Subject: kick-off, warehouse transport robot

Several regional health supply agencies are tendering together for driverless robots for their medical stores, where staff now push laden trolleys. We need a self-driving flat-deck platform with a bolt-on two-tier picking shelf. Plan for 300 a year at a factory cost of €18,000 or less. The agencies do their own repairs.

- **Load:** 600 kg on the deck, with its centre up to 500 mm above the deck and 50 mm off the middle. With the shelf fitted, its lower tier takes 50 kg instead, at 650 to 850 mm above the floor.
- **Driving:** 2 m/s on level floors, and 3% ramps. Laden, going ahead on dry sealed concrete, it stops from full speed within 1.5 m of the start of braking.
- **Room:** the lanes allow a body of 1,200 x 800 mm that turns within a 1,400 mm circle. The deck is no higher than 360 mm, to suit the loading benches.
- **Mass:** 260 kg at most without load, for the workshops' lift tables.
- **Floor:** humps and dips of up to 15 mm under any one wheel.
- **Energy:** four hours of driving between charges, and a full charge within 1.5 hours. The docks exist: 40 A, with plus, pilot and minus contacts in a row at 48 mm spacing, 105 mm above the floor.
- **Environment:** indoors, with dust and splashes from floor cleaning; IP54.
- **Safety:** ISO 3691-4. It must detect a person lying on the floor, taken as 200 mm high, on every side.
- **Recovery and service:** two people can push a robot clear when it has no power. A worn drive tyre is changed without opening the electronics.

Processes and suppliers are open. Tell me early about any target that costs more than it should.

# The design

**What the load asks**

I budget 205 kg for the empty robot, but my sum of the pieces is nearer 240 kg with the shelf. The shelf weighs about 27 kg and comes off for a deck load, so I size for 830 kg laden. Stopping from 2 m/s at 1.5 m/s² takes 2²/(2 × 1.5) = 1.33 m. That needs 830 × 1.5 = 1,245 N at the floor. A 3% ramp adds 244 N.

**Turning in the lane**

Two drive wheels at one end with casters at the other is the cheapest layout. With the axle 350 mm from the middle, though, this body would sweep about 1,850 mm. I put both drive wheels at the middle and a twin-wheel caster near each corner. The body is 1,050 x 700 mm with 44 mm corner cuts, and sweeps 1,215 mm.

**Six wheels on an uneven floor**

Six wheels on a rigid frame would leave a drive wheel hanging over a dip. Springs could press the drive wheels down. At a friction of 0.35, the stop needs 1,245/0.35 = 3.6 kN on them, but the empty robot weighs only 2.4 kN, so the springs would lift it off its casters.

Instead, a rocker on each side joins a drive wheel to its front caster. It pivots 160 mm ahead of the axle, so grip rises with load. The rear casters share a pendulum beam, and the frame then stands on three pivots. Measured at the swivel axes, the drive wheels carry 255/575 = 44% of a centred load.

A pivot 100 mm ahead would give more grip, but the pivots are also the line over which the frame tips. With the load 500 mm up and 50 mm ahead, braking gives 600 × 1.5 × 0.718 = 646 Nm. The load's weight holds back only 600 × 9.81 × 0.05 = 294 Nm at 100 mm, but 647 Nm at 160 mm, with the frame's own weight in reserve.

A 15 mm hump under a drive wheel turns its rocker by up to 2.3°, as the trailing caster stands 370 mm ahead, plus up to half a degree of frame tilt; buffers allow 3°. The rear beam's 2° follows 480 × tan 2° = 17 mm.

**Rockers and pivots**

The rockers are 12 mm S355 plate. In a stop with the load ahead, a drive wheel carries about 2.5 kN, which puts 400 Nm on the section at the pivot. That section is 72 mm deep less a 45.4 mm hole, and sees 51 MPa in bending; the shallower nose ahead of it sees about the same. All three pivots use the same 25 mm alloy-steel pin, bronze bushes, sleeve and socket, which serves the cost aim. A shim takes up each welded fork's tolerance.

**Torque at the wheels**

The wheels are 200 mm across. Rolling resistance, at a coefficient of 0.015, plus 0.5 m/s² takes 27 Nm a wheel. A 2.4 Nm, 3,000 rpm servo motor through a 15:1 bevel-helical gearbox gives 2.4 × 15 × 0.94 = 33.8 Nm and 2.1 m/s. The stop down a ramp asks (1,245 + 244) × 0.1/2 = 74 Nm, before rolling resistance helps, against 84 Nm at the drive's 50 A peak and 90 Nm from the brake.

The wheel overhangs its output bearings, so the outer one carries 2.0 times the wheel load, or 5 kN. A 6007 bearing is rated at about 10 kN static. I buy gearbox, motor, brake and encoder: at 600 sets a year, our own gears wouldn't pay.

**A low deck over a tall battery**

Sixteen 40 Ah cells in series give 51.2 V and 2.05 kWh. The closed pack is 206 mm high. On the electronics floor, at 214 mm, it would reach 420 mm. So the motors lie lengthwise behind the axle, and the pack sinks into a tub between the drives, from 36 mm up. The deck's top is then at 320 mm.

The deck is 10 mm 6061 aluminium, about 19 kg. The same plate in steel would weigh 54 kg and break the mass limit. With 600 kg spread over its 500 mm span, 5,890 × 0.5/8 = 368 Nm gives an average of about 33 MPa across the 660 mm of supported plate beside the cable hatch; the gasket groove round it sees more. The deck's mat has gaps for the shelf's feet, which make that 390 Nm and 35 MPa. Under the 4 mm groove it is about 35 × (10/6)² = 97 MPa before notch effects, against a yield of 240 MPa.

**Seeing all round at shin height**

Two 275° safety scanners hang at opposite corners and look through a slot that runs round the body. Their plane is at 188 mm, only 12 mm under the top of a lying person. At 2 m, a tilt of 0.3° moves the beam 10 mm, so each bracket stands on three level screws and keeps its setting when the scanner is changed. Frame tilt, half a degree on a hump and 0.7° with a rear caster in a dip, lifts the beam 17 and 24 mm there, clear over the person. Backing a rear caster onto a hump tilts the frame by 7.5 mm in 530, or 0.8°: 2 m behind, the beam rises 28 mm, plus 9 mm with the scanner itself. The scan plane must come down, by an amount still to be worked out, at the cost of room over the rockers.

The slot nearly cuts the frame in two. The tub walls, two 6 mm core walls and the legs of the 8 mm side rails tie the halves together. Two depth cameras and a dome camera watch the way ahead. Each side has two stop buttons, which stand 6 mm proud.

**Steel without tooling**

At 300 a year, the cost aim rules out press tools and large castings. The frame is mostly laser-cut S355 plate, partly bent, then welded. The pivots are bored and the deck bars faced after welding, since welding moves both. The covers are 2 mm bent steel, and the end skirts fit front and rear.

Only pieces that earn a tool get one. The wheel centres are sand-cast iron with a polyurethane tread moulded on. The light strip uses an extruded diffuser and one moulded lens for all four corners. The shelf is 30 x 30 x 1.5 mm steel tube on two angle rails, with an aluminium tray as its lower tier. The upper tier is a 3 mm aluminium tray, riveted on a frame of its own; an open frame would only rail in tall goods. The lower tray goes in through that frame, so no tubes cross it, and I rate the upper tray at 20 kg. Taken as a strip across the 640 mm opening, that load gives 196 × 0.64/8 = 16 Nm, 12 MPa and under 5 mm of sag. The frames stand 1,003 − 793 = 210 mm apart, since a 155 mm bin couldn't be lifted out of a 155 mm gap.

**Dry electronics and moving leads**

The deck closes the bay on a 6 mm foam gasket squeezed to 4 mm. Cables leave through split entry frames. Each motor's leads pass twice through a clamp on the gearbox, then hang in a free bow that takes the rocker's swing. The hatch in the deck drains through a hose to the underside.

**Assembly, a flat tyre and a dead robot**

The coated frame takes its switchgear first. Rockers and rear beam rise from below, each on one pin. Battery and electronics trays go in from above, then come sensors, harness and covers, with the drive wheels just before the side skirts, and last the deck and shelf.

To change a tyre, the side skirt comes off with four screws, and the jacked-up robot's wheel slides out through a notch in the frame. The deck stays shut. A pull knob at the rear releases both brakes by cable, without power.

**Check against the brief**

- 600 kg on the deck: met by calculation, with the load's centre inside the limits and, at 500 mm up, 300 mm of base ahead of and behind it. Sideways tipping in bends isn't shown: the three pivots form a triangle, so a speed limit for bends has to be worked out. 50 kg on the shelf: met if spread over the tray, which is at 765 mm: even wholly between the bearers, 490 × 0.394/8 = 24 Nm gives 41 MPa, against a yield of about 160 MPa; concentrated loads are to be tested. Two tiers: met by calculation, with 20 kg spread over the upper tray.
- 2 m/s: met ahead, at 2.1 m/s; reverse is capped at 0.5 m/s. Ramps: torque met, as climbing takes (122 + 244) × 0.1/2 = 18 Nm a wheel of the rated 33.8 Nm.
- Stop within 1.5 m: 1.33 m from 2 m/s and 2.1²/(2 × 1.5) = 1.47 m from 2.1 m/s, with torque in hand. Grip is to be tested: it needs a friction of about 0.35 before weight shifts forward, and more down a ramp or with the load aft.
- Body: met, 1,050 x 712 mm over the buttons. Turning circle: met, 1,215 mm. Deck: met, 323 mm with its mat.
- Mass: about 240 kg by estimate, over my budget but under 260 kg; to be weighed.
- 15 mm floor: met at the drawn sizes, with only about a tenth in hand at the rockers and the rear beam. That is some 1 mm of buffer gap, which welding can use up; the tolerances must be worked out, and the gaps enlarged if they need it.
- Four hours: to be tested. At full speed, 244 W at the wheels over 0.8, plus about 120 W of electronics, gives 4.8 hours from a full pack.
- Charge: about an hour at 40 A, to be tested. The contacts match the dock.
- IP54 and ISO 3691-4: to be tested. A person lying on the floor, on every side: missed. The scan plane is below 200 mm on a level floor, but not 2 m ahead on a hump or with a rear caster in a dip, nor 2 m behind when one backs onto a hump.
- Pushing by hand: release provided; effort to be tested. Tyre change: met. Other repairs by the agencies: drives, battery and electronics unbolt; access is to be tried in their workshops.
- €18,000: not costed, so I can't yet say which target costs more than it should. Shared pivots, bought drives and untooled sheet serve it.

The weak spot is reversing. A stop then takes weight off the drive wheels; with a load 100 mm aft, outside the brief, I estimate a friction need of up to 0.47. Aft loads must be backed slowly. The robot can't tell where its load sits, so the safety controller caps the reverse speed at 0.5 m/s for every load, and a reverse stop ramps down at 0.5 m/s². That takes 0.5²/(2 × 0.5) = 0.25 m. Down a ramp it asks 830 × 0.5 + 244 = 659 N, and so a friction of no more than 0.47 × 659/1,245 = 0.25. A stop harder than 1.5 m/s² can nod the frame 3° onto its front buffers. The spring brakes alone reach 2 × 90/0.1/830 = 2.2 m/s² with a full load, and 1,800/530 = 3.4 m/s² with 300 kg on the deck, where the tyres grip. With that nod and a 3% ramp, the part load needs a friction of 3.4/9.81 + 0.05 + 0.03 = 0.43 to stay put. A plastic crate on bare aluminium may have only 0.2, so a 3 mm rubber mat, bought for 0.6, is bonded on the deck. It holds a load up to (0.6 − 0.08) × 9.81 = 5.1 m/s². With about half the weight on the drive wheels, a lighter load could stop that hard only at a tyre friction of about 1. Crates slid over from a bench drag more on it. To stand through the same stop, a load with its centre 500 mm up needs a base that reaches 500 × 0.6 = 300 mm ahead of and behind that centre, and stacked goods need a strap of their own. Braking tests must confirm the reverse cap, and the mat when wet and dusty, before release. The cap and the straps are the price of grip that follows the load, and stay open until the agencies say whether they can work with both.

Not yet in the model below:
- Lower scan plane: no release without it.

design.py (build123d, millimetres) builds the pieces and their assembly, and ends with product, the parts list, where each made piece names the folder of its shop programs. Its other words: bodies: what moves as one, the first standing still; joins: how the copies of a body hold; joints: a tree, each at 0 in the pose drawn; holds_by: the pair that keeps a setting, or hand, or load; stops: copies that meet at the end of a range; couples: gears, screws, belts and cables; rolls: how it runs on the floor; cables: drawn only; order: each copy with the way it comes from, and how far; show: about six seconds of the product at work; along: threaded on before the wire is fixed; carries: the load of its use; yearly: how many are made in a year; spec: the ratings, loads, sizes and flows of such a product; drives: what moves each axis; tools: tool points with their payload; unit: two parts of one bought reducer or screw. Part 1 of 4:

FILE: design.py
"""Warehouse mobile robot for 600 kg, with a bolt-on picking shelf. x across, -y ahead, z up from the floor."""
import math

from build123d import *


# ---------------------------------------------------------------- sizes: body and covers
LENGTH, WIDTH, HEIGHT = 1050, 700, 320
CORNER, CORNER_R = 44, 5  # the cut corners and the inside radius of their bends
SHEET = 2  # covers and liners; their flanges have an inside radius of one thickness
FOLD = 2 * SHEET  # what a square bend takes of each leg
SKIRT_Z, SLOT_Z, BAND_Z, LIGHT_Z, LIGHT_TOP = 28, 170, 207, 291, 315.5
SKIRT_LIP, BAND_LIP = 22, 34
WING, SEAM = 100, 1  # the end covers wrap this far along the sides; the gap between any two covers
SIDE_HALF = LENGTH / 2 - CORNER - WING - SEAM
WING_SCREWS, SIDE_SCREWS = (405, 455), (-330, -120, 120, 330)  # along y
SKIRT_SCREW_Z, BAND_SCREW_Z, COVER_PLAY = 151, 228, 1.2  # wide holes let the seams be set
RECESS_W, RECESS_Z, RECESS_D = 314, 50, 15
PANEL_SCREWS, LEDGE_SCREWS = [(x, 34) for x in (-120, -85, 85, 120)], [(x, 30) for x in (-143, 143)]  # across, behind the end face
WINDOW_Z, WINDOW_H, WINDOW_R, WINDOW_RIM = 249, 62, 4, 4
LONG_WINDOW, SHORT_WINDOW = (-171.5, 197), (110.5, 77)  # middle, width
BUTTON_WINDOW, BUTTON_YS, BUTTON_SUNK = 80, (-260, 260), 22  # each mushroom stands 6 proud of its band, for a palm or a shoe
SERVICE_SUNK, PANEL_T = 32, 3
PANEL_HOLE, PANEL_NOTCH = 22.3, (3.2, 24.1)  # IEC 60947-5-1 panel hole, with its notch against turning
POCKET_SCREW_IN, POCKET_SCREW_BACK = 10, 17
ISOLATOR_X, START_X, PORT_X, RELEASE_X = 62, 16, -20, -55  # in the service pocket
ISOLATOR_STUDS, ISOLATOR_L = (-10, 10), 46
ISOLATOR_SCREWS = [(x, z) for x in (-21, 21) for z in (-21, 21)]
CORE_Y, CORE_SCREWS, CORE_SCREW_Z = 440, (-200, -80, 80, 200), 188
LINER_X, LINER_KNEE, LINER_ENDS = 321, 90, (-291, 224)  # the liners stop short of each drive wheel, which the side skirt covers
LINER_RUNS = {-1: (8.5, 313, (60, 160)), 1: (4.5, 351, (80, 280))}  # ahead, behind: angle, length, screws
LINER_Z, LINER_LIP, LINER_SCREW_IN = 169, 20, 13

# ---------------------------------------------------------------- sizes: light strip and deck
LENS_WALL, LENS_LEG, LENS_DRAFT, LENS_SCREWS = 2.5, 20, 0.6, (-10, 10)
DIFFUSER_HOLE = 5  # the plastic grows more than the steel
LIGHT_IN = 21  # boards and their screws, from the outer face
LIGHT_BOARD, LIGHT_HOLES, LIGHT_PLUG_X, BOARD_T = (282, 18), (-58, 58), 130, 1.6  # both plugs face inward, so the LEDs run to the board's ends
CORNER_BOARD_BACK = 33  # its inner edge, from the outer face
END_LIGHTS, SIDE_LIGHTS = (-142.5, 142.5), (-305, 0, 305)
DECK_T, DECK_REBATE = 10, 9
DECK_Z = HEIGHT - DECK_T
MAT_T, MAT_IN, MAT_PLAY = 3, 6, 2  # the anti-slip mat, its edge from the deck's, and its gap round the shelf's feet
RAIL_X, BULKHEAD_Y = 263, 330
DECK_SCREWS = [(x, y) for x in (-RAIL_X, RAIL_X) for y in (-BULKHEAD_Y, 0, BULKHEAD_Y)]
DOWEL_Y, DOWEL_SEAT, DOWEL_HOLE, DECK_SINK, HATCH_TAP = 165, 7.97, (8.1, 7), 18, 6.2
DOWELS = [(RAIL_X, -DOWEL_Y), (-RAIL_X, -DOWEL_Y)]  # both lie ahead of the middle, so the deck seats only one way round
LIFT_HOLES = [(x, y) for x in (-165, 165) for y in (-368, 368)]  # M8 for eye bolts, under the shelf's foot rails
SEAL_IN, SEAL_W, SEAL_T, SEAL_R = 0.5, 6.5, 1.5, 1  # foam in the seams over and between the diffusers, squeezed by a third
GASKET, HATCH_GASKET, GASKET_W, GASKET_T, GASKET_R, GROOVE_D = (512, 648), (158, 76), 8, 6, 12, 4  # squeezed by a third
HATCH_AT, HATCH = (52, 58), (132, 50)
HATCH_SCREWS, HATCH_SOCKETS = [(x, y) for x in (-85, 85) for y in (-24, 24)], (-30, 30)
DRAIN_AT, DRAIN_OUTLET, DRAIN_D, DRAIN_L = (55, 14), (-86, 88), 10, 20  # in the hatch's floor, and its hose's end in the tub's
SOCKETS = {  # the angle between its two keys, and its poles: no plug fits another's socket
    "Panel socket": (90, 8),
    "Safety socket": (180, 6),
    "Power socket": (135, 2),
}
SOCKET_NECK, SOCKET_CAP = (20, 7.5), (26, 3.5, 9)  # a screwed cap stays 1 under the deck's top
GROOVES = [(GASKET, (0, 0)), (HATCH_GASKET, HATCH_AT)]

# ---------------------------------------------------------------- sizes: frame
PLATE, FLOOR_T, CORE_T, RAIL_T, BEAM_T, SLOT_PLAY = 4, 3, 6, 8, 12, 0.2
FLOOR_Z, SLOT_FLOOR_Z, BAY_FLOOR_Z = 32, 165, 210  # undersides
TUB_Z, LEDGE_Z, BAY_Z = FLOOR_Z + PLATE, SLOT_FLOOR_Z + FLOOR_T, BAY_FLOOR_Z + PLATE  # their tops
TUB_X, TUB_Y = 130, 326  # inside of the tub
WALL_X, WALL_Y = TUB_X + PLATE, CORE_Y - SHEET - CORE_T
FLANGE_X, FLANGE_Y, FLOOR_Y, FLOOR_CORNER = WIDTH / 2 - SHEET, 470, 520, 35
LEDGE_R, BAY_R = 2 * FLOOR_T, 2 * PLATE  # S355 wants wide bends
RAIL_Y, BAR_T, LONG_BAR, CROSS_BAR, BAR_Y = 385, 15, 30, 40, 355
BAR_Z = DECK_Z - BAR_T
BAR_STOCK = 5  # the bars are welded through at their butt joints, and their tops are then faced in one set-up, flat within 0.2
DOWEL_Z = BAR_Z + 1  # it stands 6 proud of its bar
WELL_X, WELL_YS, WHEEL_NOTCH = 246, (-70, 375), 98  # the slot floor is open over each drive, and outward so that its wheel slides off
ARCH_X, ARCH_Y, ARCH_H = (RAIL_X + RAIL_T / 2, 318), 45, 16  # each wheel rises into an arch on the bay floor
ENTRY_WAYS, ENTRY_SCREWS, ENTRY_WINDOW = (-30, -18, -6, 6, 18, 30), (-43, 43), (72, 16)
WALL_ENTRY, TUB_ENTRY_Z, BAY_ENTRY = (125, 186), 140, (190, 280)
ENTRY_GROMMETS = {  # the cable that each way grips; 0 is a blind grommet
    "Wall entry": (5, 4, 5, 0, 0, 9),
    "Camera entry": (0, 4, 0, 4, 4, 0),
    "Charge entry": (3, 7, 7, 7, 0, 7),
    "Front right entry": (3, 0, 4, 4, 4, 0),
    "Front left entry": (4, 2, 0, 4, 5, 5),
    "Rear right entry": (4, 4, 4, 0, 0, 0),
    "Rear left entry": (5, 5, 2, 5, 4, 3),
}
GROMMETS = {"Power grommet": (7, 11, PLATE), "Release grommet": (5, 9, PLATE), "Loom grommet": (4, 8, SHEET), "Drain grommet": (DRAIN_D, 14, PLATE)}  # cable, hole, sheet
POWER_GROMMET_Y, RELEASE_GROMMET_Y = 410, 372  # in the bay floor

# ---------------------------------------------------------------- sizes: running gear
TRACK, WHEEL_D, WHEEL_W, TREAD = 585, 200, 45, 8
AXLE_Z = WHEEL_D / 2
HUB_X, HUB_D, HUB_L, WHEEL_SEAT = 258, 60, 40, 30  # 30 H7/k6 seat
RIM_Z, RIM_T, WEB_Z, WEB_T = TRACK / 2 - WHEEL_W / 2 - HUB_X, 8, 24, 10  # along the wheel's axis, but the rim's thickness is radial
RIM_GROOVES, RIM_GROOVE = (-9, 9), (5, 1.5)  # they key the tread against side loads
END_WASHER_T = 8  # it bridges the hub's bore under the wheel bolt's preload
KEY_W, KEY_H, KEY_L, KEY_SUNK, KEYWAY_TO = 8, 7, 32, 4, 18.3  # DIN 6885 A
PIVOT_Y, PIVOT_Z, ROCK = -160, 105, 3  # driving ahead, the drive wheels bear 44% laden and 49% empty, and the rear casters stay down in a full stop
PIN_D, PIN_PLAY, PIN_X, PIN_L, PIN_TAP = 25, 0.04, 148, 129, 16  # an M8 thread in its end takes a puller
SOCKET_L, SOCKET_BORE, SOCKET_SPIGOT = 30, 19, 30  # the bore is blind, so the tub stays sealed
SLEEVE_D, END_PLAY, RAIL_EYE = 45, 0.2, 24
SHIM_D, SHIM_T = 48, 3  # each welded fork is measured, and gets the shim of 1 to 5 that leaves 0.2 to 0.6 of float
BUSH_D, BUSH_TIGHT, BUSH_L, BUSH_FLANGE = 32, 0.05, 32, 3.5  # ISO 2795, s7 in H7
FLANGE_D, WIPER = 39, (38, 46, 4.5)  # a wiper ring is stretched over each bush's flange and squeezed by 18%
SLEEVE_X = WALL_X + SOCKET_L + SHIM_T + BUSH_FLANGE + END_PLAY
SLEEVE_L = RAIL_X - RAIL_T / 2 - BUSH_FLANGE - END_PLAY - SLEEVE_X
KEEPER_BITE, KEEPER_SCREWS, KEEPER_SCREW_UP = 4, (-13, 13), 25
KEEPER_SLOT, PIN_SLOT_AT = PLATE + 0.4, RAIL_X + RAIL_T / 2 - PIN_X
BEAM_X, SPIGOT_D = 240, 72
BEAM_MIDDLE = BEAM_X + BEAM_T / 2
GEARBOX_SCREWS = [(y, z) for y in (-34, 34) for z in (-34, 34)]
MOTOR_X, MOTOR_Y, LAYSHAFT_Y = 190, 130, 60
MOTOR_SCREWS = [(x * 45 / math.sqrt(2), z * 45 / math.sqrt(2)) for x in (-1, 1) for z in (-1, 1)]  # 80 frame, 90 bolt circle
MOTOR_SOCKETS = {"power": (30, 54, 17), "brake": (120, 48, 12), "encoder": (143, 48, 12)}  # angled, facing ahead: mouth behind the flange, height, diameter
ENCODER_SOCKETS = (-14, 14)  # one feeds the safety controller, the other the drive
MOTOR_LEADS = {  # socket, its place across, lane beside the motor, offset in the clamp, way in the wall entry
    "power": ("power", 0, 0, 41, 5),
    "safety": ("encoder", ENCODER_SOCKETS[0], 13, 32, 2),
    "brake": ("brake", 0, 20, 25, 1),
    "encoder": ("encoder", ENCODER_SOCKETS[1], 27, 18, 0),
}
GEARBOX_W, GEARBOX_PAD = 98, (40, 60)  # a flat pad on top and below: length, height over the axle
LEAD_CLAMP, LEAD_CLAMP_SCREWS, LEAD_CLAMP_SEAT = (96, 16, 16), (-14, 14), 13
LEAD_CLAMP_X = BEAM_X - GEARBOX_W / 2
LEVER_AT, LEVER_L, LEVER_T, ANCHOR_Y = (41.5, 110), 60, 4, 131  # the brake's release lever and its cable's anchor
RELEASE_STROKE, RELEASE_L, RELEASE_OUTLETS = 12, 50, (-5, 5)
BEVEL_RATIO, HELICAL_RATIO = 3.75, 4
CASTER_X, CASTER_Y, CASTER_H, CASTER_D, TRAIL, CASTER_PLATE_T = 240, 415, 128, 100, 45, 6
CASTER_HOLES = [(x, y) for x in (-52.5, 52.5) for y in (-40, 40)]  # 105 x 80 caster plate
PAD_TOP = CASTER_H + BEAM_T
BUFFER_YS, BUFFER_D, BUFFER_H, BUFFER_STUD = (-328, 160, 358), 50, 15, 10  # under the side rail: two on each rocker, one on the rear beam
NOSE_Y, TAIL_Z, TAIL_PAD = -358, 120, 56
REAR_PIVOT_Z, SWAY, REAR_BEAM_T = 70, 2, 15  # the rear casters share a pendulum beam, which follows 17 of floor twist either way
SEAT_IN, SEAT_FORK = 76, (20, 50)  # each seat forks round that beam, and 8 mm fillets run all round the joint, clear of the caster's plate
REAR_SHIFT = TUB_Y - TUB_X  # its pivot is that of a rocker, with the tub's back for the side wall
REAR_BEAM_Y, PIVOT_PLATE_Y = REAR_SHIFT + SLEEVE_X + SLEEVE_L / 2, REAR_SHIFT + RAIL_X - RAIL_T / 2
BEAM_ARCH = (TUB_Y + 3 * PLATE, 424, 140)  # from, to, top: the beam comes up into it through each side wall
SILL_X, SILL_Y = WALL_X + PLATE, LENGTH / 2 - RECESS_D - FOLD  # the underside's half width and half length
RAIL_LEGS = {
    "pivot": (PIVOT_Y - 45, PIVOT_Y + 45),
    **{leg: (y - BUFFER_D / 2, y + BUFFER_D / 2) for leg, y in zip(("front", "middle", "rear"), BUFFER_YS)},
}

# ---------------------------------------------------------------- sizes: sensors and electrics
SCANNER_AT, SCANNER_BACK = (272, -455), 50
SCANNER_SCREWS, SCANNER_FEET = [(-12, 22), (12, 22)], [(-8, 80), (8, 80)]  # two screws hold each bracket down between its three level screws
SCANNER_DOWELS, SCANNER_DOWEL, SCANNER_DOWEL_SEAT = [(-24, 22), (24, 22)], (4, 10), 3.98  # a new scanner takes the old one's setting
LEVEL_SCREWS, LEVEL_SCREW_L, LEVEL_POINT = [(-24, 70), (24, 70), (0, 102)], 16, 1.5  # a sixth of a turn is 0.3 degrees of pitch or 0.2 of roll
LEVEL_SLOT, LEVEL_GAP = (9, 4), 2  # each cone sits in a slot that points between the two foot screws, which locates the bracket without play
SCANNER_SOCKETS, SCANNER_SOCKET_Z = (-14, 14), 39
BRACKET = (70, 60, 30, 6)  # length, foot, upright, wall
CAMERA, CAMERA_AT, CAMERA_TOE, CAMERA_PITCH = (25, 25, 90), (40, -514, 100.5), 25, 7.5
CAMERA_HOLES, CAMERA_SOCKET_Z, CAMERA_SHEET, CAMERA_FEET = (-22.5, 22.5), 38, 3, [(-16, -458), (16, -458)]
DOME_Z = 155
CONTACT_XS = (-48, 48, 0)  # plus, minus, pilot
CONTACT, CONTACT_Z, CONTACT_SCREWS, CONTACT_WASHER = (30, 80, 12), 105, (-25, 25), (6.4, 18, 1.6)
LUG_WINDOW, LUG_WINDOW_IN, LUG_BARREL, LUG_L = 24, 4, 10.5, 24
INSULATOR, INSULATOR_SCREWS = (174, 104, 10), [(x, z) for x in (-78, 78) for z in (-38, 38)]
CELL, CELL_ROWS, POLE_X, POLE_H = (116, 46, 182), 8, 31, 4  # 3.2 V 40 Ah prismatic cell
LINK_W, LINK_T, LINK_HUMP, LINK_SLOT, BLADE_T = 20, 1, 7, 2, 2  # a link's hump gives as the cells swell; blades of the fuse, terminals and lugs
BATTERY_Y, BATTERY_PLAY, END_GAP, LID_Z = -119, 1, 12, 240  # the rows stand against the back plate, and the gap ahead of them holds their clamps
PACK_X, PACK_Y, PACK_END_T = CELL[0] + BATTERY_PLAY, (CELL_ROWS * CELL[1] + END_GAP) / 2, 4  # inside the pack's case
ROWS_Y = BATTERY_Y + END_GAP / 2
PRESSURE_PLATE, END_PAD_FITTED = (112, 176, 3), 4  # four screws set each plate, for a row of 364 to 372
PRESSURE_Y = END_GAP - END_PAD_FITTED - PRESSURE_PLATE[2] - PACK_Y  # its outer face, from the pack's middle
PRESSURE_SCREWS, PRESSURE_SCREW_L = [(side * CELL[0] / 2 + x, PRESSURE_PLATE[1] / 2 + z) for side in (1, -1) for x in (-30, 30) for z in (-50, 50)], 16
PAD, END_PAD = (15, 360, 28), (108, 168, 6)  # squeezed by 29% and 33%
SHIELD, SHIELD_HOLE, SOFT_R = (198, 376, 1), 14, 3
BATTERY_SCREWS, BATTERY_EAR, LID_FLANGE = [(x, y) for x in (-140, 140) for y in (-170, 170)], 149, 150
HANDLE_X, HANDLE_PITCH, HANDLE_FOOT, HANDLE = 137, 160, 3, (120, 58, 10)  # the bow's span, height and rod
LID_STUDS, LID_STUD_L = [(x, y) for x in (-HANDLE_X, HANDLE_X) for y in (-HANDLE_PITCH / 2, HANDLE_PITCH / 2)], 25  # the nuts start before the pads are squeezed
LOOM_HOLES = [(x, END_GAP / 2 - 2.5 * CELL[1]) for x in (CELL[0] / 2, -CELL[0] / 2)]
TERMINAL_D, TERMINAL_SCREWS, TERMINAL_FLANGE, PLUG_OUTLET = 16, (-17, 17), 3, (20, 38)
CELL_TOP = TUB_Z + SHEET + CELL[2]
POLE_TOP, INNER_POLE = CELL_TOP + POLE_H, CELL[0] / 2 - POLE_X
TERMINAL_Z = POLE_TOP + BLADE_T / 2
SERVO, SERVO_AT, SERVO_SCREW_XS = (50, 130, 105), (100, 238), (-15, 15)
SERVO_FRONT, SERVO_NOSE = {"encoder": 20, "brake": 42}, (18, 28, 54, 70)  # the power socket stands on the nose: width, reach, underside, top
SERVO_TOP = {"minus": -48, "CAN": -24, "stop": 0, "logic": 24, "plus": 48}
SERVO_POWER = (0, 10 - SERVO[1] / 2 - SERVO_NOSE[1], SERVO_NOSE[3])
TRAY_X, TRAY_Y, TRAY_STEP, TRAY_T = 247, 314, (133, 82), 5  # a tray lies on each side of the open tub
TRAY_TOP = BAY_Z + TRAY_T
TRAY_SCREWS = {  # right, left
    1: [(239, -304), (162, -304), (239, 42), (162, 42), (239, 206), (141, 206)],
    -1: [(-239, -304), (-162, -304), (-239, 110), (-141, 110), (-239, 305), (-141, 305)],
}
EAR, EAR_T, SOCKET_H = 11, 2, 8  # mounting ears and sockets of the bought units
UNITS = {  # size, place, sockets
    "Safety controller": ((80, 160, 34), (-200, 12, TRAY_TOP), [(x, y) for y in range(-70, 71, 20) for x in (-20, 20)]),
    "Ethernet switch": ((76, 90, 28), (-200, -142, TRAY_TOP), [(x, y) for y in (-26, 0, 26) for x in (-24, 0, 24)]),
    "Radio": ((76, 70, 26), (-200, -250, TRAY_TOP), [(-20, -15), (20, -15), (20, 15)]),
    "Computer": ((110, 160, 34), (-190, 208, TRAY_TOP), [(x, -68) for x in range(-45, 46, 18)]),
    "Converter 24 V": ((80, 190, 34), (200, -62, TRAY_TOP), [(-20, 82), (20, 82)]),
    "Converter 12 V": ((60, 110, 25), (200, -236, TRAY_TOP), [(-15, 42), (15, 42)]),
    "Battery manager": ((110, 160, 14), (0, -110, LID_Z + SHEET), [*[(x, 66) for x in range(-45, 46, 18)], (27, -66), (-27, -66)]),
    "Sounder": ((50, 50, 26), (-30, -395, BAY_Z), [(0, 0)]),
}
BLOCK, BLOCK_Y, BUSBAR_H, FREE_STUD = (26, 74, 22), 126, 3, 18  # no M8 stud takes more than two lugs, a washer and a nut: 12.4 in all
BLOCKS = {  # place across, studs
    "Shunt": (-60, (-25, 25)),
    "Minus bar": (-30, (-27, -9, 9, 27)),
    "Manager fuse": (0, (-25, 25)),
    "Auxiliary fuse": (30, (-25, 25)),
    "Main fuse": (60, (-25, 25)),
}
CONTACTORS, CONTACTOR, CONTACTOR_STUDS, CONTACTOR_COIL = [(-38, 210), (-38, 280), (38, 280), (38, 210)], (46, 46, 55), (-12, 12), -17
STANDOFF_H = 12
BOARD_Z = BAY_Z + STANDOFF_H
CONTROL_BOARD, CONTROL_AT, FUSE_BOARD, FUSE_BOARD_AT, BOARD_HOLE_IN = (110, 100), (190, 262), (150, 90), (200, 125), 5
CONTROL_PLUGS = {
    "supply": (37, -42), "battery": (19, -42), "computer": (1, -42), "drive left": (-17, -42), "drive right": (-35, -42),
    "left lights": (-36, 42), "rear lights": (-15, 42), "front lights": (6, 42), "right lights": (27, 42), "sounder": (47, 30),
}
FUSE_PLUGS = {
    "battery": (-48, -34), "to 24 V": (-16, -34), "to 12 V": (16, -34), "from 24 V": (48, -34),
    "deck": (-52, 34), "switch": (-31, 34), "safety": (-10, 34), "drive left": (11, 34), "drive right": (32, 34), "control": (53, 34),
}

# ---------------------------------------------------------------- sizes: shelf
TUBE, TUBE_WALL, TUBE_R = 30, 1.5, 3
TIER, TIER_Z = (700, 950), (763, 1003)  # undersides of the two frames; a bin lifts out between them
POST_X, POST_Y, CORNER_POST_IN, BEARER_L = 197, 365, 4, 940
FOOT, FOOT_T, SHELF_BOLT_X, SHELF_BOLT_Y = 35, 4, 161, 342  # the bolts' holes open outside the bulkheads
TIER_BOLT_YS = (-295, 295)
SPACER, SPACER_HOLE = (6.4, 10, TUBE - TUBE_WALL), 10.2  # keeps a bolt from crushing the tube
RIVET_YS, RIVET_HOLE = (-420, -100, 100, 420), 4.1
BIN_AT, BIN_L, BIN_H, BIN_RIBS = (-165, -300), 320, 155, (52, 112, 172, 232)
BIN_W, BIN_WALL = 200, 2.5

CLEAR = {3: 3.4, 4: 4.5, 5: 5.5, 6: 6.6, 8: 9, 10: 11}  # clearance holes
CLINCH = {3: 4.2, 4: 5.4, 5: 6.4, 6: 8.7}  # holes for self-clinching nuts
SIDES = (1, -1)  # right, left
TURNS = [Rot(0, 0, 0), Rot(0, 0, 180)]  # the body repeats after half a turn
UP, DOWN, RIGHT, LEFT, AHEAD, BEHIND = (0, 0, 1), (0, 0, -1), (1, 0, 0), (-1, 0, 0), (0, -1, 0), (0, 1, 0)
FACE = Plane.XZ.offset(-SHEET)  # a cover's sheet, with its outer face at y = 0
BUTTON_WALL, SERVICE_WALL = (Plane.XZ.offset(-sunk - PANEL_T) for sunk in (BUTTON_SUNK, SERVICE_SUNK))
LOW = (Align.CENTER, Align.CENTER, Align.MIN)
MITRE = math.tan(math.radians(22.5))


# ---------------------------------------------------------------- features
def seat(at, way=UP):
    """A place whose z points along way."""
    return Plane(origin=at, z_dir=way).location


def drill(spots, way, d, depth):
    """Holes along way, to depth on both sides of each spot."""
    with Locations(*[seat(at, way) for at in spots]):
        Hole(d / 2, depth)


def flange(sheet, a, b, angle, leg, t=SHEET, r=None, mitres=(0, 0)):
    """An edge flange on the sheet (z 0 to t of that plane), which lies to the right of the edge a to b. It folds toward the sheet's +z by angle.
    mitres draw the two ends of its tip in. Gives the leg's plane: the origin in the middle of its root, x along it, y toward its tip."""
    start, end = sheet.from_local_coords(a), sheet.from_local_coords(b)
    edge, half = Plane((start + end) / 2, end - start, sheet.z_dir), (end - start).length / 2
    height = t + (r or t) if angle > 0 else -(r or t)
    with BuildSketch(edge * Plane.XZ) as section:
        Rectangle(2 * half, t, align=(Align.CENTER, Align.MIN))
    revolve(section.sketch, Axis(edge.from_local_coords((0, 0, height)), edge.x_dir * math.copysign(1, angle)), abs(angle))
    plane = Plane(edge.location * Pos(0, 0, height) * Rot(angle, 0, 0) * Pos(0, 0, -height))
    with BuildSketch(plane) as outline:
        Polygon((-half, 0), (half, 0), (half - mitres[1], leg), (mitres[0] - half, leg), align=None)
    extrude(outline.sketch, t, dir=plane.z_dir)
    return plane


def turned(*points):
    """Revolves an outline of (radius, height) about z."""
    with BuildSketch(Plane.XZ) as half:
        Polygon(*points, align=None)
    revolve(half.sketch, Axis.Z)


def steps(plane, *lengths, mode=Mode.ADD):
    """Cylinders (diameter, from, to) along the plane's z."""
    for d, start, end in lengths:
        with Locations(plane.offset(start)):
            Cylinder(d / 2, end - start, align=LOW, mode=mode)


def entry_cutout(*places):
    """The window and tapped holes for a cable entry plate, in a sketch."""
    with Locations(*places):
        RectangleRounded(*ENTRY_WINDOW, 4, mode=Mode.SUBTRACT)
        with Locations(*[(x, 0) for x in ENTRY_SCREWS]):
            Circle(2, mode=Mode.SUBTRACT)


def round_holes(spots, d):
    """Holes in a sketch."""
    with Locations(*spots):
        Circle(d / 2, mode=Mode.SUBTRACT)


def panel_holes(plane, xs):
    """Notched holes for 22 mm panel parts, through the sheet on that plane."""
    with BuildSketch(plane) as holes:
        with Locations(*[(x, 0) for x in xs]):
            Circle(PANEL_HOLE / 2)
            Rectangle(PANEL_NOTCH[0], PANEL_NOTCH[1] - PANEL_HOLE / 2, align=(Align.CENTER, Align.MIN))
    extrude(holes.sketch, PANEL_T, mode=Mode.SUBTRACT)


def cut_corners(x, y, cut):
    """The corners of a rectangle of half sizes x and y, each cut off."""
    quarter = [(x, y - cut), (x - cut, y)]
    half = quarter + [(-a, b) for a, b in reversed(quarter)]
    return half + [(-a, -b) for a, b in half]


def opposite(spots):
    """The spots, and the same after half a turn of the body."""
    return [*spots, *[(-x, -y) for x, y in spots]]


def spot(place, x=0, y=0, z=0):
    return tuple((place * Pos(x, y, z)).position)


def ear_holes(size, at=(0, 0)):
    """The two screws of a bought unit."""
    return [(at[0], at[1] + way * (size[1] + EAR) / 2) for way in (-1, 1)]


def servo_screws(at=(0, 0)):
    return [p for x in SERVO_SCREW_XS for p in ear_holes(SERVO, (at[0] + x, at[1]))]


def board_holes(size, place=Pos(0, 0)):
    return [spot(place, i * (size[0] / 2 - BOARD_HOLE_IN), j * (size[1] / 2 - BOARD_HOLE_IN))[:2] for i in (-1, 1) for j in (-1, 1)]


def pocket_screws(width, sunk):
    return [(way * (width / 2 - POCKET_SCREW_IN), sunk + POCKET_SCREW_BACK) for way in (-1, 1)]


def liner_place(way):
    """On the right side: x along the liner's outer face, y inward."""
    return Pos(LINER_X, way * LINER_KNEE) * Rot(0, 0, 90 + way * LINER_RUNS[way][0])


def liner_screws():
    return opposite([spot(liner_place(way), way * along, LINER_SCREW_IN)[:2] for way, (*_, screws) in LINER_RUNS.items() for along in screws])


LID_SCREWS = ear_holes(UNITS["Battery manager"][0], (0, UNITS["Battery manager"][1][1] - BATTERY_Y))
ENDS = [turn * Pos(0, -LENGTH / 2) for turn in TURNS]  # front, rear: x along the outer face, y inward
FLANKS = [turn * Rot(0, 0, 90) * Pos(0, -WIDTH / 2) for turn in TURNS]  # right, left
CORNERS = [turn * Pos(side * (WIDTH - CORNER) / 2, (CORNER - LENGTH) / 2) * Rot(0, 0, side * 45) for turn in TURNS for side in SIDES]
SCANNERS = [turn * Pos(*SCANNER_AT, BAY_Z) * Rot(0, 0, 45) for turn in TURNS]
CAMERAS = [Pos(side * CAMERA_AT[0], *CAMERA_AT[1:]) * Rot(0, 0, side * CAMERA_TOE) * Rot(-CAMERA_PITCH, 0, 0) for side in SIDES]
SERVICE = ENDS[1] * Pos(LONG_WINDOW[0], 0, BAY_Z)
POCKETS = [*[(flank * Pos(x, 0, BAY_Z), BUTTON_WINDOW, BUTTON_SUNK) for flank in FLANKS for x in BUTTON_YS], (SERVICE, LONG_WINDOW[1], SERVICE_SUNK)]
POWER_GROMMETS = [(spot(SERVICE, ISOLATOR_X + x)[0], POWER_GROMMET_Y) for x in ISOLATOR_STUDS]
RELEASE_GROMMETS = [(side * MOTOR_X + LEVER_AT[0], RELEASE_GROMMET_Y) for side in SIDES]
SWITCHGEAR_SCREWS = [p for size, at in (*[(BLOCK, (x, BLOCK_Y)) for x, _ in BLOCKS.values()], *[(CONTACTOR, at) for at in CONTACTORS]) for p in ear_holes(size, at)]
SERVO_SCREWS = [p for side in SIDES for p in servo_screws((side * SERVO_AT[0], SERVO_AT[1]))]
CONTROL_PLACE, FUSE_PLACE = Pos(*CONTROL_AT, BOARD_Z), Pos(*FUSE_BOARD_AT, BOARD_Z) * Rot(0, 0, 90)
BOARD_POSTS = board_holes(CONTROL_BOARD, CONTROL_PLACE) + board_holes(FUSE_BOARD, FUSE_PLACE)


# ---------------------------------------------------------------- frame, welded and then powder-coated
def make_floor_plate():
    """It ends behind the tub, so that the rear beam goes in from below."""
    with BuildPart() as plate:
        with BuildSketch():
            with Locations((0, -SILL_Y)):
                RectangleRounded(2 * SILL_X, SILL_Y + BEAM_ARCH[0], 4, align=(Align.CENTER, Align.MIN))
            round_holes([(x, y - LENGTH / 2) for x, y in PANEL_SCREWS], CLEAR[5])
            round_holes(CAMERA_FEET + SWITCHGEAR_SCREWS + SERVO_SCREWS, 4)
            round_holes([DRAIN_OUTLET], GROMMETS["Drain grommet"][1])
            with Locations((0, -385)):  # lightening, outside the sealed tub
                RectangleRounded(200, 70, 20, mode=Mode.SUBTRACT)
        extrude(amount=PLATE)
    return plate.part


def make_rear_sill():
    """Carries the charge panel. The origin is in the middle of the edge that is welded to the pivot plate."""
    root = PIVOT_PLATE_Y + RAIL_T
    with BuildPart() as sill:
        with BuildSketch() as outline:
            Rectangle(2 * SILL_X, SILL_Y - root, align=(Align.CENTER, Align.MIN))
            fillet(outline.vertices().group_by(Axis.Y)[-1], 4)
            round_holes([(x, LENGTH / 2 - y - root) for x, y in PANEL_SCREWS], CLEAR[5])
        extrude(amount=PLATE)
    return sill.part


def make_side_wall():
    """Its tail reaches over the rear beam to the pivot plate."""
    start, end, top = BEAM_ARCH
    with BuildPart() as wall:
        with BuildSketch() as outline:
            Rectangle(2 * WALL_Y, BAY_FLOOR_Z - TUB_Z, align=(Align.CENTER, Align.MIN))
            Rectangle(PIVOT_PLATE_Y, SLOT_FLOOR_Z - TUB_Z, align=Align.MIN)
            with Locations((start, 0)):
                Rectangle(end - start, top - TUB_Z, align=Align.MIN, mode=Mode.SUBTRACT)
            fillet(outline.vertices().filter_by_position(Axis.Y, top - TUB_Z - 1, top - TUB_Z + 1), 8)
            entry_cutout((WALL_ENTRY[0], WALL_ENTRY[1] - TUB_Z))
            round_holes([(PIVOT_Y, PIVOT_Z - TUB_Z)], SOCKET_SPIGOT + 2 * SLOT_PLAY)
        extrude(amount=PLATE)
    return wall.part


def tub_wall(socket=False):
    with BuildPart() as end:
        with BuildSketch():
            Rectangle(2 * TUB_X, BAY_FLOOR_Z - TUB_Z, align=(Align.CENTER, Align.MIN))
            entry_cutout((0, TUB_ENTRY_Z - TUB_Z))
            if socket:
                round_holes([(0, REAR_PIVOT_Z - TUB_Z)], SOCKET_SPIGOT + 2 * SLOT_PLAY)
        extrude(amount=PLATE)
    return end.part


def make_tub_end():
    return tub_wall()


def make_tub_back():
    return tub_wall(socket=True)


def make_pivot_plate():
    """Holds the outer end of the rear beam's pin, and dips under the charging leads. The origin is on the pin."""
    foot, top, horn = FLOOR_Z - REAR_PIVOT_Z, SLOT_FLOOR_Z - REAR_PIVOT_Z, TUB_X - 12
    half = [(SILL_X, foot), (SILL_X, top), (horn, top), (horn - 30, RAIL_EYE)]
    with BuildPart() as plate:
        with BuildSketch() as outline:
            Polygon(*half, *[(-x, z) for x, z in reversed(half)], align=None)
            fillet(outline.vertices().filter_by_position(Axis.Y, 0, RAIL_EYE + 1), 20)
            Circle(PIN_D / 2, mode=Mode.SUBTRACT)
            round_holes([(KEEPER_SCREW_UP, z) for z in KEEPER_SCREWS], 6)
        extrude(amount=RAIL_T)
    return plate.part


def rail_slots(legs):
    """Slots for these legs of both side rails, in a floor's sketch."""
    for start, end in (RAIL_LEGS[leg] for leg in legs):
        with Locations(*[(side * RAIL_X, (start + end) / 2) for side in SIDES]):
            Rectangle(RAIL_T + 2 * SLOT_PLAY, end - start + 2 * SLOT_PLAY, mode=Mode.SUBTRACT)


def make_slot_floor():
    """The ledge under the scanner slot. Its flanges carry the skirts."""
    edge = FLANGE_X - FLOOR_T - LEDGE_R
    with BuildPart() as floor:
        with BuildSketch():
            Polygon(*cut_corners(edge, FLOOR_Y, FLOOR_CORNER), align=None)
            Rectangle(2 * (WALL_X + SLOT_PLAY), 2 * (WALL_Y + SLOT_PLAY), mode=Mode.SUBTRACT)
            with Locations((0, sum(WELL_YS) / 2)):
                RectangleRounded(2 * WELL_X, WELL_YS[1] - WELL_YS[0], 8, mode=Mode.SUBTRACT)
            with Locations(*[(side * FLANGE_X, 0) for side in SIDES]):
                RectangleRounded(2 * (FLANGE_X - ARCH_X[0]), 2 * WHEEL_NOTCH, 8, mode=Mode.SUBTRACT)
            with Locations((0, -LENGTH / 2), (0, LENGTH / 2)):  # room for the centre panels
                RectangleRounded(RECESS_W + 12, 2 * (RECESS_D + 5), 3, mode=Mode.SUBTRACT)
            with Locations(*[(side * 195, -215) for side in SIDES]):  # lightening
                RectangleRounded(80, 210, 20, mode=Mode.SUBTRACT)
            rail_slots(["pivot"])
            round_holes(opposite([(x, y - LENGTH / 2) for x, y in LEDGE_SCREWS]), 4 + COVER_PLAY)
        extrude(amount=FLOOR_T)
        for side in SIDES:
            for start, end in ((FLANGE_Y, WHEEL_NOTCH), (-WHEEL_NOTCH, -FLANGE_Y)):
                flange(Plane.XY, (side * edge, side * start), (side * edge, side * end), -90, 19, FLOOR_T, LEDGE_R)
        drill([(side * FLANGE_X, y, SKIRT_SCREW_Z - SLOT_FLOOR_Z) for side in SIDES for y in cover_screws()], RIGHT, CLINCH[6], FLOOR_T)
    return floor.part


def cover_screws():
    return [*SIDE_SCREWS, *WING_SCREWS, *[-y for y in WING_SCREWS]]


def make_bay_floor():
    """The roof of the scanner slot and floor of the electronics bay. Its flanges carry the bands, and leave a gap at each stop button."""
    edge, gap = FLANGE_X - PLATE - BAY_R, BUTTON_WINDOW / 2 + 10
    ends = [-FLANGE_Y, *[y + way * gap for y in BUTTON_YS for way in (-1, 1)], FLANGE_Y]
    with BuildPart() as floor:
        with BuildSketch():
            Polygon(*cut_corners(edge, FLOOR_Y, FLOOR_CORNER), align=None)
            RectangleRounded(2 * TUB_X + PLATE, 2 * TUB_Y + PLATE, 2, mode=Mode.SUBTRACT)
            with Locations(*[(side * sum(ARCH_X) / 2, 0) for side in SIDES]):
                RectangleRounded(ARCH_X[1] - ARCH_X[0], 2 * ARCH_Y, 2, mode=Mode.SUBTRACT)
            rail_slots(RAIL_LEGS)
            round_holes(opposite([SCANNER_AT]), 88)
            with Locations(*[Pos(0, 0, -BAY_Z) * place * Pos(x, y) * Rot(0, 0, math.degrees(math.atan2(y - SCANNER_FEET[0][1], x))) for place in SCANNERS for x, y in LEVEL_SCREWS]):
                SlotOverall(*LEVEL_SLOT, mode=Mode.SUBTRACT)
            round_holes([UNITS["Sounder"][1][:2]], 36)
            round_holes(POWER_GROMMETS, GROMMETS["Power grommet"][1])
            round_holes(RELEASE_GROMMETS, GROMMETS["Release grommet"][1])
            round_holes([spot(place, *at)[:2] for place in SCANNERS for at in SCANNER_FEET] + TRAY_SCREWS[1] + TRAY_SCREWS[-1], 4)
            round_holes([(x, BATTERY_Y + y) for x, y in BATTERY_SCREWS], 5)
            round_holes([spot(place, *at)[:2] for place, *size in POCKETS for at in pocket_screws(*size)] + ear_holes(*UNITS["Sounder"][:2]), 4)
            round_holes(liner_screws(), CLEAR[4])
        extrude(amount=PLATE)
        for side in SIDES:
            for start, end in zip(ends[1::2], ends[::2]):
                flange(Plane.XY, (side * edge, side * start), (side * edge, side * end), 90, 17, PLATE, BAY_R)
        drill([(side * FLANGE_X, y, BAND_SCREW_Z - BAY_FLOOR_Z) for side in SIDES for y in cover_screws()], RIGHT, CLINCH[5], PLATE)
    return floor.part


def make_wheel_arch():
    """The origin is under the middle of the edge that meets the side rail."""
    x, y = ARCH_X[1] - ARCH_X[0] - SHEET, ARCH_Y - SHEET
    with BuildPart() as arch:
        with BuildSketch():
            Rectangle(x, 2 * y, align=(Align.MIN, Align.CENTER))
        extrude(amount=SHEET)
        for start, end in (((0, y), (x - 1, y)), ((x, y - 1), (x, 1 - y)), ((x - 1, -y), (0, -y))):
            flange(Plane.XY, start, end, -90, ARCH_H - FOLD)
    return arch.part


def make_core_wall():
    with BuildPart() as wall:
        with BuildSketch():
            Rectangle(2 * max(CORE_SCREWS) + 24, BAY_FLOOR_Z - LEDGE_Z, align=(Align.CENTER, Align.MIN))
            round_holes([(x, CORE_SCREW_Z - LEDGE_Z) for x in CORE_SCREWS], 5)
        extrude(amount=CORE_T)
    return wall.part


def make_side_rail():
    """Carries the deck. Its legs stand on the rocker's pin and over the three buffers."""
    feet = {**dict.fromkeys(RAIL_LEGS, LEDGE_Z), "pivot": SLOT_FLOOR_Z - 5}
    start, end = RAIL_LEGS["pivot"]
    with BuildPart() as rail:
        with BuildSketch():
            Rectangle(2 * RAIL_Y, BAR_Z - BAY_Z, align=(Align.CENTER, Align.MIN))
            for leg, (y0, y1) in RAIL_LEGS.items():
                with Locations((y0, 0)):
                    Rectangle(y1 - y0, BAY_Z - feet[leg], align=(Align.MIN, Align.MAX))
            Polygon((start, feet["pivot"] - BAY_Z), (PIVOT_Y - RAIL_EYE, PIVOT_Z - BAY_Z), (PIVOT_Y + RAIL_EYE, PIVOT_Z - BAY_Z), (end, feet["pivot"] - BAY_Z), align=None)
            with Locations((PIVOT_Y, PIVOT_Z - BAY_Z)):
                Circle(RAIL_EYE)
                Circle(PIN_D / 2, mode=Mode.SUBTRACT)
                round_holes([(y, KEEPER_SCREW_UP) for y in KEEPER_SCREWS], 6)
        extrude(amount=RAIL_T)
    return rail.part


def make_bulkhead():
    with BuildPart() as wall:
        with BuildSketch():
            Rectangle(2 * RAIL_X - RAIL_T, BAR_Z - BAY_Z, align=(Align.CENTER, Align.MIN))
            entry_cutout(*[(side * BAY_ENTRY[0], BAY_ENTRY[1] - BAY_Z) for side in SIDES])
        extrude(amount=PLATE)
    return wall.part


def make_long_bar():
    with BuildPart() as bar:
        with BuildSketch(Plane.YZ):
            Rectangle(LONG_BAR, BAR_T)
        extrude(amount=BAR_Y, both=True)
        with Locations(*[(x, 0) for x in (-BULKHEAD_Y, 0, BULKHEAD_Y)]):  # deck screws
            Hole(4)
        with Locations((-DOWEL_Y, 0)):  # reamed under the dowel's size
            Hole(DOWEL_SEAT / 2)
    return bar.part


def make_cross_bar():
    with BuildPart() as bar:
        with BuildSketch(Plane.YZ):
            Rectangle(CROSS_BAR, BAR_T)
        extrude(amount=RAIL_X - LONG_BAR / 2, both=True)
        with Locations(*[(side * SHELF_BOLT_X, BAR_Y - CROSS_BAR / 2 - SHELF_BOLT_Y) for side in SIDES]):
            Hole(5)
    return bar.part


def drill_point(d, mouth, depth):
    """Takes out a blind hole on the z axis, downward from its mouth, with the cone of a 118 degree drill."""
    with BuildSketch(Plane.XZ) as half:
        Polygon((0, mouth), (d / 2, mouth), (d / 2, mouth - depth), (0, mouth - depth - 0.3 * d), align=None)
    revolve(half.sketch, Axis.Z, mode=Mode.SUBTRACT)


def make_pivot_socket():
    """Its spigot locates it in the side wall, and is welded all round."""
    with BuildPart() as socket:
        steps(Plane.XY, (SLEEVE_D, 0, SOCKET_L), (SOCKET_SPIGOT, -PLATE, 0))
        drill_point(PIN_D, SOCKET_L, SOCKET_BORE)
        chamfer(socket.edges().group_by(Axis.Z)[-1], 1)
    return socket.part


# ---------------------------------------------------------------- rockers, rear beam and wheels
def make_rocker_beam():
    """The origin is on the pivot; the gearbox bolts round the large bore, and the wedge nose clears the swivelling caster."""
    axle, top, tail = (-PIVOT_Y, AXLE_Z - PIVOT_Z), CASTER_H - PIVOT_Z, TAIL_Z - PIVOT_Z
    nose, end, boss, web = NOSE_Y - PIVOT_Y, BUFFER_YS[1] + TAIL_PAD / 2 - PIVOT_Y, 36, 48
    lower = [(nose, top - 12), (nose + 46, -20), (0, -boss), (axle[0] - web, axle[1] - web), (axle[0] + web, axle[1] - web), (end, tail - 25)]
    upper = [(end, tail), (end - TAIL_PAD - 8, tail), (axle[0] + web, axle[1] + web), (axle[0] - web, axle[1] + web), (0, boss), (-45, top), (nose, top)]
    with BuildPart() as beam:
        with BuildSketch():
            Polygon(*lower, *upper, align=None)
            with Locations(axle):
                Circle(SPIGOT_D / 2, mode=Mode.SUBTRACT)
                round_holes(GEARBOX_SCREWS, CLEAR[8])
            with Locations((axle[0] / 2 - 6, axle[1] / 2)):  # lightening
                SlotOverall(64, 28, mode=Mode.SUBTRACT)
            Circle(SLEEVE_D / 2 + SLOT_PLAY, mode=Mode.SUBTRACT)
        extrude(amount=BEAM_T)
    return beam.part


def make_caster_pad():
    """The origin is on the swivel axis, halfway through the plate; the tongue is welded on the beam."""
    beam, buffer = BEAM_MIDDLE - CASTER_X, (RAIL_X - CASTER_X, BUFFER_YS[0] + CASTER_Y)
    with BuildPart() as pad:
        with BuildSketch() as outline:
            Polygon((-67, -54), (67, -54), (67, 75), (beam + 22, 130), (beam - 22, 130), (-67, 54), align=None)
            fillet(outline.vertices(), 10)
            round_holes([*CASTER_HOLES, buffer], 10)
        extrude(amount=BEAM_T / 2, both=True)
    return pad.part


def make_tail_pad():
    """Carries the middle buffer."""
    with BuildPart() as pad:
        with BuildSketch():
            RectangleRounded(TAIL_PAD, TAIL_PAD, 5)
            round_holes([(0, 0)], 10)
        extrude(amount=BEAM_T)
    return pad.part


def make_rear_beam():
    """The origin is on its pivot. It dips under the charging leads, and rises clear of the swivelling casters to a rib on each seat, deepest at the root."""
    boss, root, under, over = 34, CASTER_X - SEAT_IN, CASTER_H - REAR_PIVOT_Z, PAD_TOP - REAR_PIVOT_Z
    lower = [(40, -boss), (TUB_X, 0), (root, under - 20)]
    upper = [(root, over), (root + 68, over), (root + 58, over + 12), (root - 12, over + 16), (WALL_X + 4, under), (50, boss)]
    with BuildPart() as beam:
        with BuildSketch() as outline:
            Polygon(*lower, *upper, *[(-x, z) for x, z in reversed(lower + upper)], align=None)
            fillet(outline.vertices().filter_by_position(Axis.Y, under - 1, under + 1), 15)
            Circle(SLEEVE_D / 2 + SLOT_PLAY, mode=Mode.SUBTRACT)
        extrude(amount=REAR_BEAM_T / 2, both=True)
    return beam.part


def make_caster_seat():
    """The origin is on the swivel axis, halfway through the plate; its fork straddles the rear beam, and is welded to both flanks and under the rib."""
    beam, buffer = REAR_BEAM_Y - CASTER_Y, (RAIL_X - CASTER_X, BUFFER_YS[2] - CASTER_Y)
    nose, (reach, width) = buffer[1] - BUFFER_D / 2, SEAT_FORK
    tips = [(-SEAT_IN - reach, beam + side * width / 2) for side in SIDES]
    with BuildPart() as plate:
        with BuildSketch() as outline:
            Polygon((-SEAT_IN, -54), (10, nose), (67, nose), (67, 54), (-SEAT_IN, 54), *tips, align=None)
            fillet(outline.vertices(), 10)
            with Locations((-SEAT_IN, beam)):
                Rectangle(reach, REAR_BEAM_T + 2 * SLOT_PLAY, align=(Align.MAX, Align.CENTER), mode=Mode.SUBTRACT)
            round_holes([*CASTER_HOLES, buffer], 10)
        extrude(amount=BEAM_T / 2, both=True)
    return plate.part


def make_pivot_shim():
    with BuildPart() as shim:
        with BuildSketch():
            Circle(SHIM_D / 2)
            Circle(PIN_D / 2 + SLOT_PLAY, mode=Mode.SUBTRACT)
        extrude(amount=SHIM_T)
    return shim.part


def make_rocker_sleeve():
    with BuildPart() as sleeve:
        Cylinder(SLEEVE_D / 2, SLEEVE_L, align=LOW)
        Hole(BUSH_D / 2)  # 32 H7, bored after welding
        chamfer(sleeve.edges().filter_by(GeomType.CIRCLE), 1)
    return sleeve.part

def make_pivot_pin():
    with BuildPart() as pin:
        Cylinder((PIN_D - PIN_PLAY) / 2, PIN_L, align=LOW)
        chamfer(pin.edges().filter_by(GeomType.CIRCLE), 1)
        with Locations((0, PIN_D / 2 - KEEPER_BITE, PIN_SLOT_AT)):  # the keeper's slot
            Box(PIN_D, PIN_D, KEEPER_SLOT, align=(Align.CENTER, Align.MIN, Align.MIN), mode=Mode.SUBTRACT)
        drill([(0, 0, PIN_L)], UP, 8, PIN_TAP)
    return pin.part


def make_keeper():
    """The origin is on the pin's axis."""
    with BuildPart() as keeper:
        with BuildSketch():
            with Locations((0, PIN_D / 2 - KEEPER_BITE + SLOT_PLAY)):
                RectangleRounded(44, 26, 3, align=(Align.CENTER, Align.MIN))
            round_holes([(x, KEEPER_SCREW_UP) for x in KEEPER_SCREWS], CLEAR[6])
        extrude(amount=PLATE)
    return keeper.part


def wheel_section(stock=0):
    """Half the section of the wheel's casting, with stock on the faces that are turned. Hub and rim have 3 degrees of draft from the web."""
    rim, hub, draft = WHEEL_D / 2 - TREAD, HUB_D / 2, math.tan(math.radians(3))
    web, ends, faces = (WEB_Z - WEB_T / 2, WEB_Z + WEB_T / 2), (-stock, HUB_L + stock), (RIM_Z - stock, RIM_Z + WHEEL_W + stock)
    halves = [[(0, e), (hub - draft * abs(e - w), e), (hub, w), (rim - RIM_T - 1, w), (rim - RIM_T - 1 + draft * abs(f - w), f), (rim + stock, f)] for w, e, f in zip(web, ends, faces)]
    parting = [(rim + stock + draft * WEB_Z, WEB_Z)] if stock else []
    with BuildSketch(Plane.XZ) as section:
        Polygon(*halves[0], *parting, *reversed(halves[1]), align=None)
        fillet(section.vertices().filter_by(lambda v: round(v.Y, 3) in web), 4)
    return section.sketch


def rim_keys(middle, mode):
    """The rim's grooves, or the tread's ribs that fill them."""
    with BuildSketch(Plane.XZ) as keys:
        with Locations(*[(WHEEL_D / 2 - TREAD, middle + z) for z in RIM_GROOVES]):
            Rectangle(RIM_GROOVE[1], RIM_GROOVE[0], align=(Align.MAX, Align.CENTER))
    revolve(keys.sketch, Axis.Z, mode=mode)


def make_wheel_centre():
    with BuildPart() as centre:
        revolve(wheel_section(), Axis.Z)
        rim_keys(RIM_Z + WHEEL_W / 2, Mode.SUBTRACT)
        Hole(WHEEL_SEAT / 2)
        chamfer(centre.edges(Select.LAST).filter_by(GeomType.CIRCLE), 1)
        Box(KEYWAY_TO, KEY_W, HUB_L, align=(Align.MIN, Align.CENTER, Align.MIN), mode=Mode.SUBTRACT)
    return centre.part


def make_tread():
    with BuildPart() as tread:
        Cylinder(WHEEL_D / 2, WHEEL_W)
        fillet(tread.edges().filter_by(GeomType.CIRCLE), 3)
        Hole(WHEEL_D / 2 - TREAD)
        rim_keys(0, Mode.ADD)
    return tread.part


def make_end_washer():
    with BuildPart() as washer:
        with BuildSketch():
            Circle(22)
            Circle(CLEAR[10] / 2, mode=Mode.SUBTRACT)
        extrude(amount=END_WASHER_T)
    return washer.part


# ---------------------------------------------------------------- battery and electronics
def make_battery_tray():
    """A channel; the origin is in the middle of its underside. Its ears lie on the bay floor."""
    x, y, rise = PACK_X - SHEET, PACK_Y + PACK_END_T + SHEET, BAY_Z - TUB_Z - FOLD - SHEET
    with BuildPart() as tray:
        with BuildSketch():
            Rectangle(2 * x, 2 * y)
        extrude(amount=SHEET)
        for side in SIDES:
            wall = flange(Plane.XY, (side * x, side * y), (side * x, -side * y), 90, rise)
            flange(wall, (-y, rise), (y, rise), -90, BATTERY_EAR - x - FOLD - SHEET)
        drill([(*at, BAY_Z - TUB_Z) for at in BATTERY_SCREWS], UP, 5 + COVER_PLAY, SHEET)
        drill([(*at, BAY_Z - TUB_Z) for at in LID_STUDS], UP, 6, SHEET)
    return tray.part


def pack_end():
    """A plate that is welded into the tray along three edges and holds the cells together. The origin is in the middle of its lower edge."""
    with BuildSketch() as outline:
        Rectangle(2 * PACK_X, LID_Z - SEAM - TUB_Z - SHEET, align=(Align.CENTER, Align.MIN))
        fillet(outline.vertices(), SHEET)
    extrude(outline.sketch, PACK_END_T)


def make_pack_front():
    with BuildPart() as plate:
        pack_end()
        with Locations(*PRESSURE_SCREWS):
            Hole(2.5)
    return plate.part


def make_pressure_plate():
    """It stands on the tray, and presses a row of cells through its pad. The origin is in the middle of its lower edge."""
    with BuildPart() as plate:
        with BuildSketch():
            RectangleRounded(*PRESSURE_PLATE[:2], SOFT_R, align=(Align.CENTER, Align.MIN))
        extrude(amount=PRESSURE_PLATE[2])
    return plate.part


def make_pack_back():
    with BuildPart() as plate:
        pack_end()
        with Locations(*[(side * INNER_POLE, TERMINAL_Z - TUB_Z - SHEET) for side in SIDES]):
            Hole(TERMINAL_D / 2 + SLOT_PLAY)
            with Locations(*[(x, 0) for x in TERMINAL_SCREWS]):
                Hole(2)
    return plate.part


def make_battery_lid():
    """The origin is in the middle of its top's underside. Its flanges stop short of the screws that hold the pack in the frame."""
    x, y, drop = PACK_X, PACK_Y + PACK_END_T, LID_Z - BAY_Z - 2 * FOLD
    with BuildPart() as lid:
        with BuildSketch():
            Rectangle(2 * x, 2 * y)
            round_holes(LID_SCREWS, CLINCH[4])
            round_holes(LOOM_HOLES, GROMMETS["Loom grommet"][1])
        extrude(amount=SHEET)
        for side in SIDES:
            wall = flange(Plane.XY, (side * x, side * y), (side * x, -side * y), -90, drop)
            flange(wall, (-LID_FLANGE, drop), (LID_FLANGE, drop), 90, BATTERY_EAR - x - FOLD - SHEET)
        drill([(*at, BAY_Z + SHEET - LID_Z) for at in LID_STUDS], UP, 6 + COVER_PLAY, SHEET)
    return lid.part


def make_cell_pad():
    with BuildPart() as pad:
        with BuildSketch(Plane.XZ):
            Rectangle(PAD[0], PAD[2])
        extrude(amount=PAD[1] / 2, both=True)
    return pad.part


def make_end_pad():
    with BuildPart() as pad:
        with BuildSketch():
            RectangleRounded(*END_PAD[:2], SOFT_R)
        extrude(amount=END_PAD[2])
    return pad.part


def make_pole_shield():
    """Lines the lid over the poles."""
    with BuildPart() as shield:
        with BuildSketch():
            RectangleRounded(*SHIELD[:2], SOFT_R)
            round_holes(LID_SCREWS + LOOM_HOLES, SHIELD_HOLE)
        extrude(amount=SHIELD[2])
    return shield.part


def make_cell_link():
    """The origin is under the middle of its hump, level with its feet."""
    angle, crest, half, top = 60, 4, LINK_W / 2, Plane.XY.offset(LINK_HUMP)
    sine, cosine, knees = math.sin(math.radians(angle)), math.cos(math.radians(angle)), 3 * LINK_T
    slope = (LINK_HUMP - knees * (1 - cosine)) / sine
    foot = CELL[1] / 2 + half - crest - knees * sine - slope * cosine
    with BuildPart() as link:
        with BuildSketch(top):
            Rectangle(2 * crest, LINK_W)
        extrude(amount=LINK_T)
        for side in SIDES:
            flank = flange(top, (side * crest, side * half), (side * crest, -side * half), -angle, slope, LINK_T)
            flange(flank, (-half, slope), (half, slope), angle, foot, LINK_T)
        with BuildSketch():
            with Locations(*[(side * CELL[1] / 2, 0) for side in SIDES]):
                SlotCenterToCenter(LINK_SLOT, CLEAR[6])
        extrude(amount=LINK_T, mode=Mode.SUBTRACT)
    return link.part


def side_tray(side, posts=()):
    """It widens behind the battery's ears."""
    inner, (wide, step) = BATTERY_EAR + 4, TRAY_STEP
    corners = [(inner, -TRAY_Y), (TRAY_X, -TRAY_Y), (TRAY_X, TRAY_Y), (wide, TRAY_Y), (wide, step), (inner, step)]
    with BuildPart() as tray:
        with BuildSketch() as outline:
            Polygon(*[(side * x, y) for x, y in corners[::side]], align=None)
            fillet(outline.vertices(), 6)
            round_holes(TRAY_SCREWS[side], CLEAR[4])
            round_holes([p for size, at, _ in UNITS.values() if at[2] == TRAY_TOP and side * at[0] > 0 for p in ear_holes(size, at)], 4)
            if posts:
                round_holes(posts, CLINCH[3])
        extrude(amount=TRAY_T)
    return tray.part


def make_electronics_tray():
    return side_tray(-1)


def make_supply_tray():
    return side_tray(1, BOARD_POSTS)


def bare_board(size, holes):
    with BuildPart() as board:
        with BuildSketch():
            Rectangle(*size)
            round_holes(holes, 3.2)
        extrude(amount=BOARD_T)
    return board.part


def make_control_board():
    return bare_board(CONTROL_BOARD, board_holes(CONTROL_BOARD))


def make_fuse_board():
    return bare_board(FUSE_BOARD, board_holes(FUSE_BOARD))


def make_light_board():
    return bare_board(LIGHT_BOARD, [(x, 0) for x in LIGHT_HOLES])


def corner_outline():
    """It follows the lens round both knees, in line with the light boards. The origin is in the middle of the corner's outer face."""
    front = LIGHT_IN - LIGHT_BOARD[1] / 2
    knee, leg = CORNER / math.sqrt(2) - front * MITRE, (LENS_LEG - SEAM - front * MITRE) / math.sqrt(2)
    half = [(knee, front), (knee + leg, front + leg), (knee + 2 * leg + front - CORNER_BOARD_BACK, CORNER_BOARD_BACK)]
    return half + [(-x, y) for x, y in reversed(half)]


def make_corner_board():
    with BuildPart() as board:
        with BuildSketch():
            Polygon(*corner_outline(), align=None)
            round_holes([(x, LIGHT_IN) for x in LENS_SCREWS], 3.2)
        extrude(amount=BOARD_T)
    return board.part


# ---------------------------------------------------------------- covers; each has its origin in the middle of its outer face's lower edge
SETBACK = (CORNER_R + SHEET) * MITRE
FACE_HALF = WIDTH / 2 - CORNER - SETBACK


def wrap_corner(height, lip):
    """From the right edge of an end cover round the corner to its wing, with a mitred lip along the top."""
    half, leg = (height - FOLD) / 2, lip - FOLD
    cut, corner_flat, wing_flat = leg * MITRE, CORNER * math.sqrt(2) - 2 * SETBACK, WING - SETBACK
    corner = flange(FACE, (FACE_HALF, 2 * half), (FACE_HALF, 0), -45, corner_flat, r=CORNER_R)
    wing = flange(corner, (-half, corner_flat), (half, corner_flat), -45, wing_flat, r=CORNER_R)
    flange(corner, (-half, 0), (-half, corner_flat), -90, leg, mitres=(cut, cut))
    flange(wing, (-half, 0), (-half, wing_flat), -90, leg, mitres=(cut, 0))
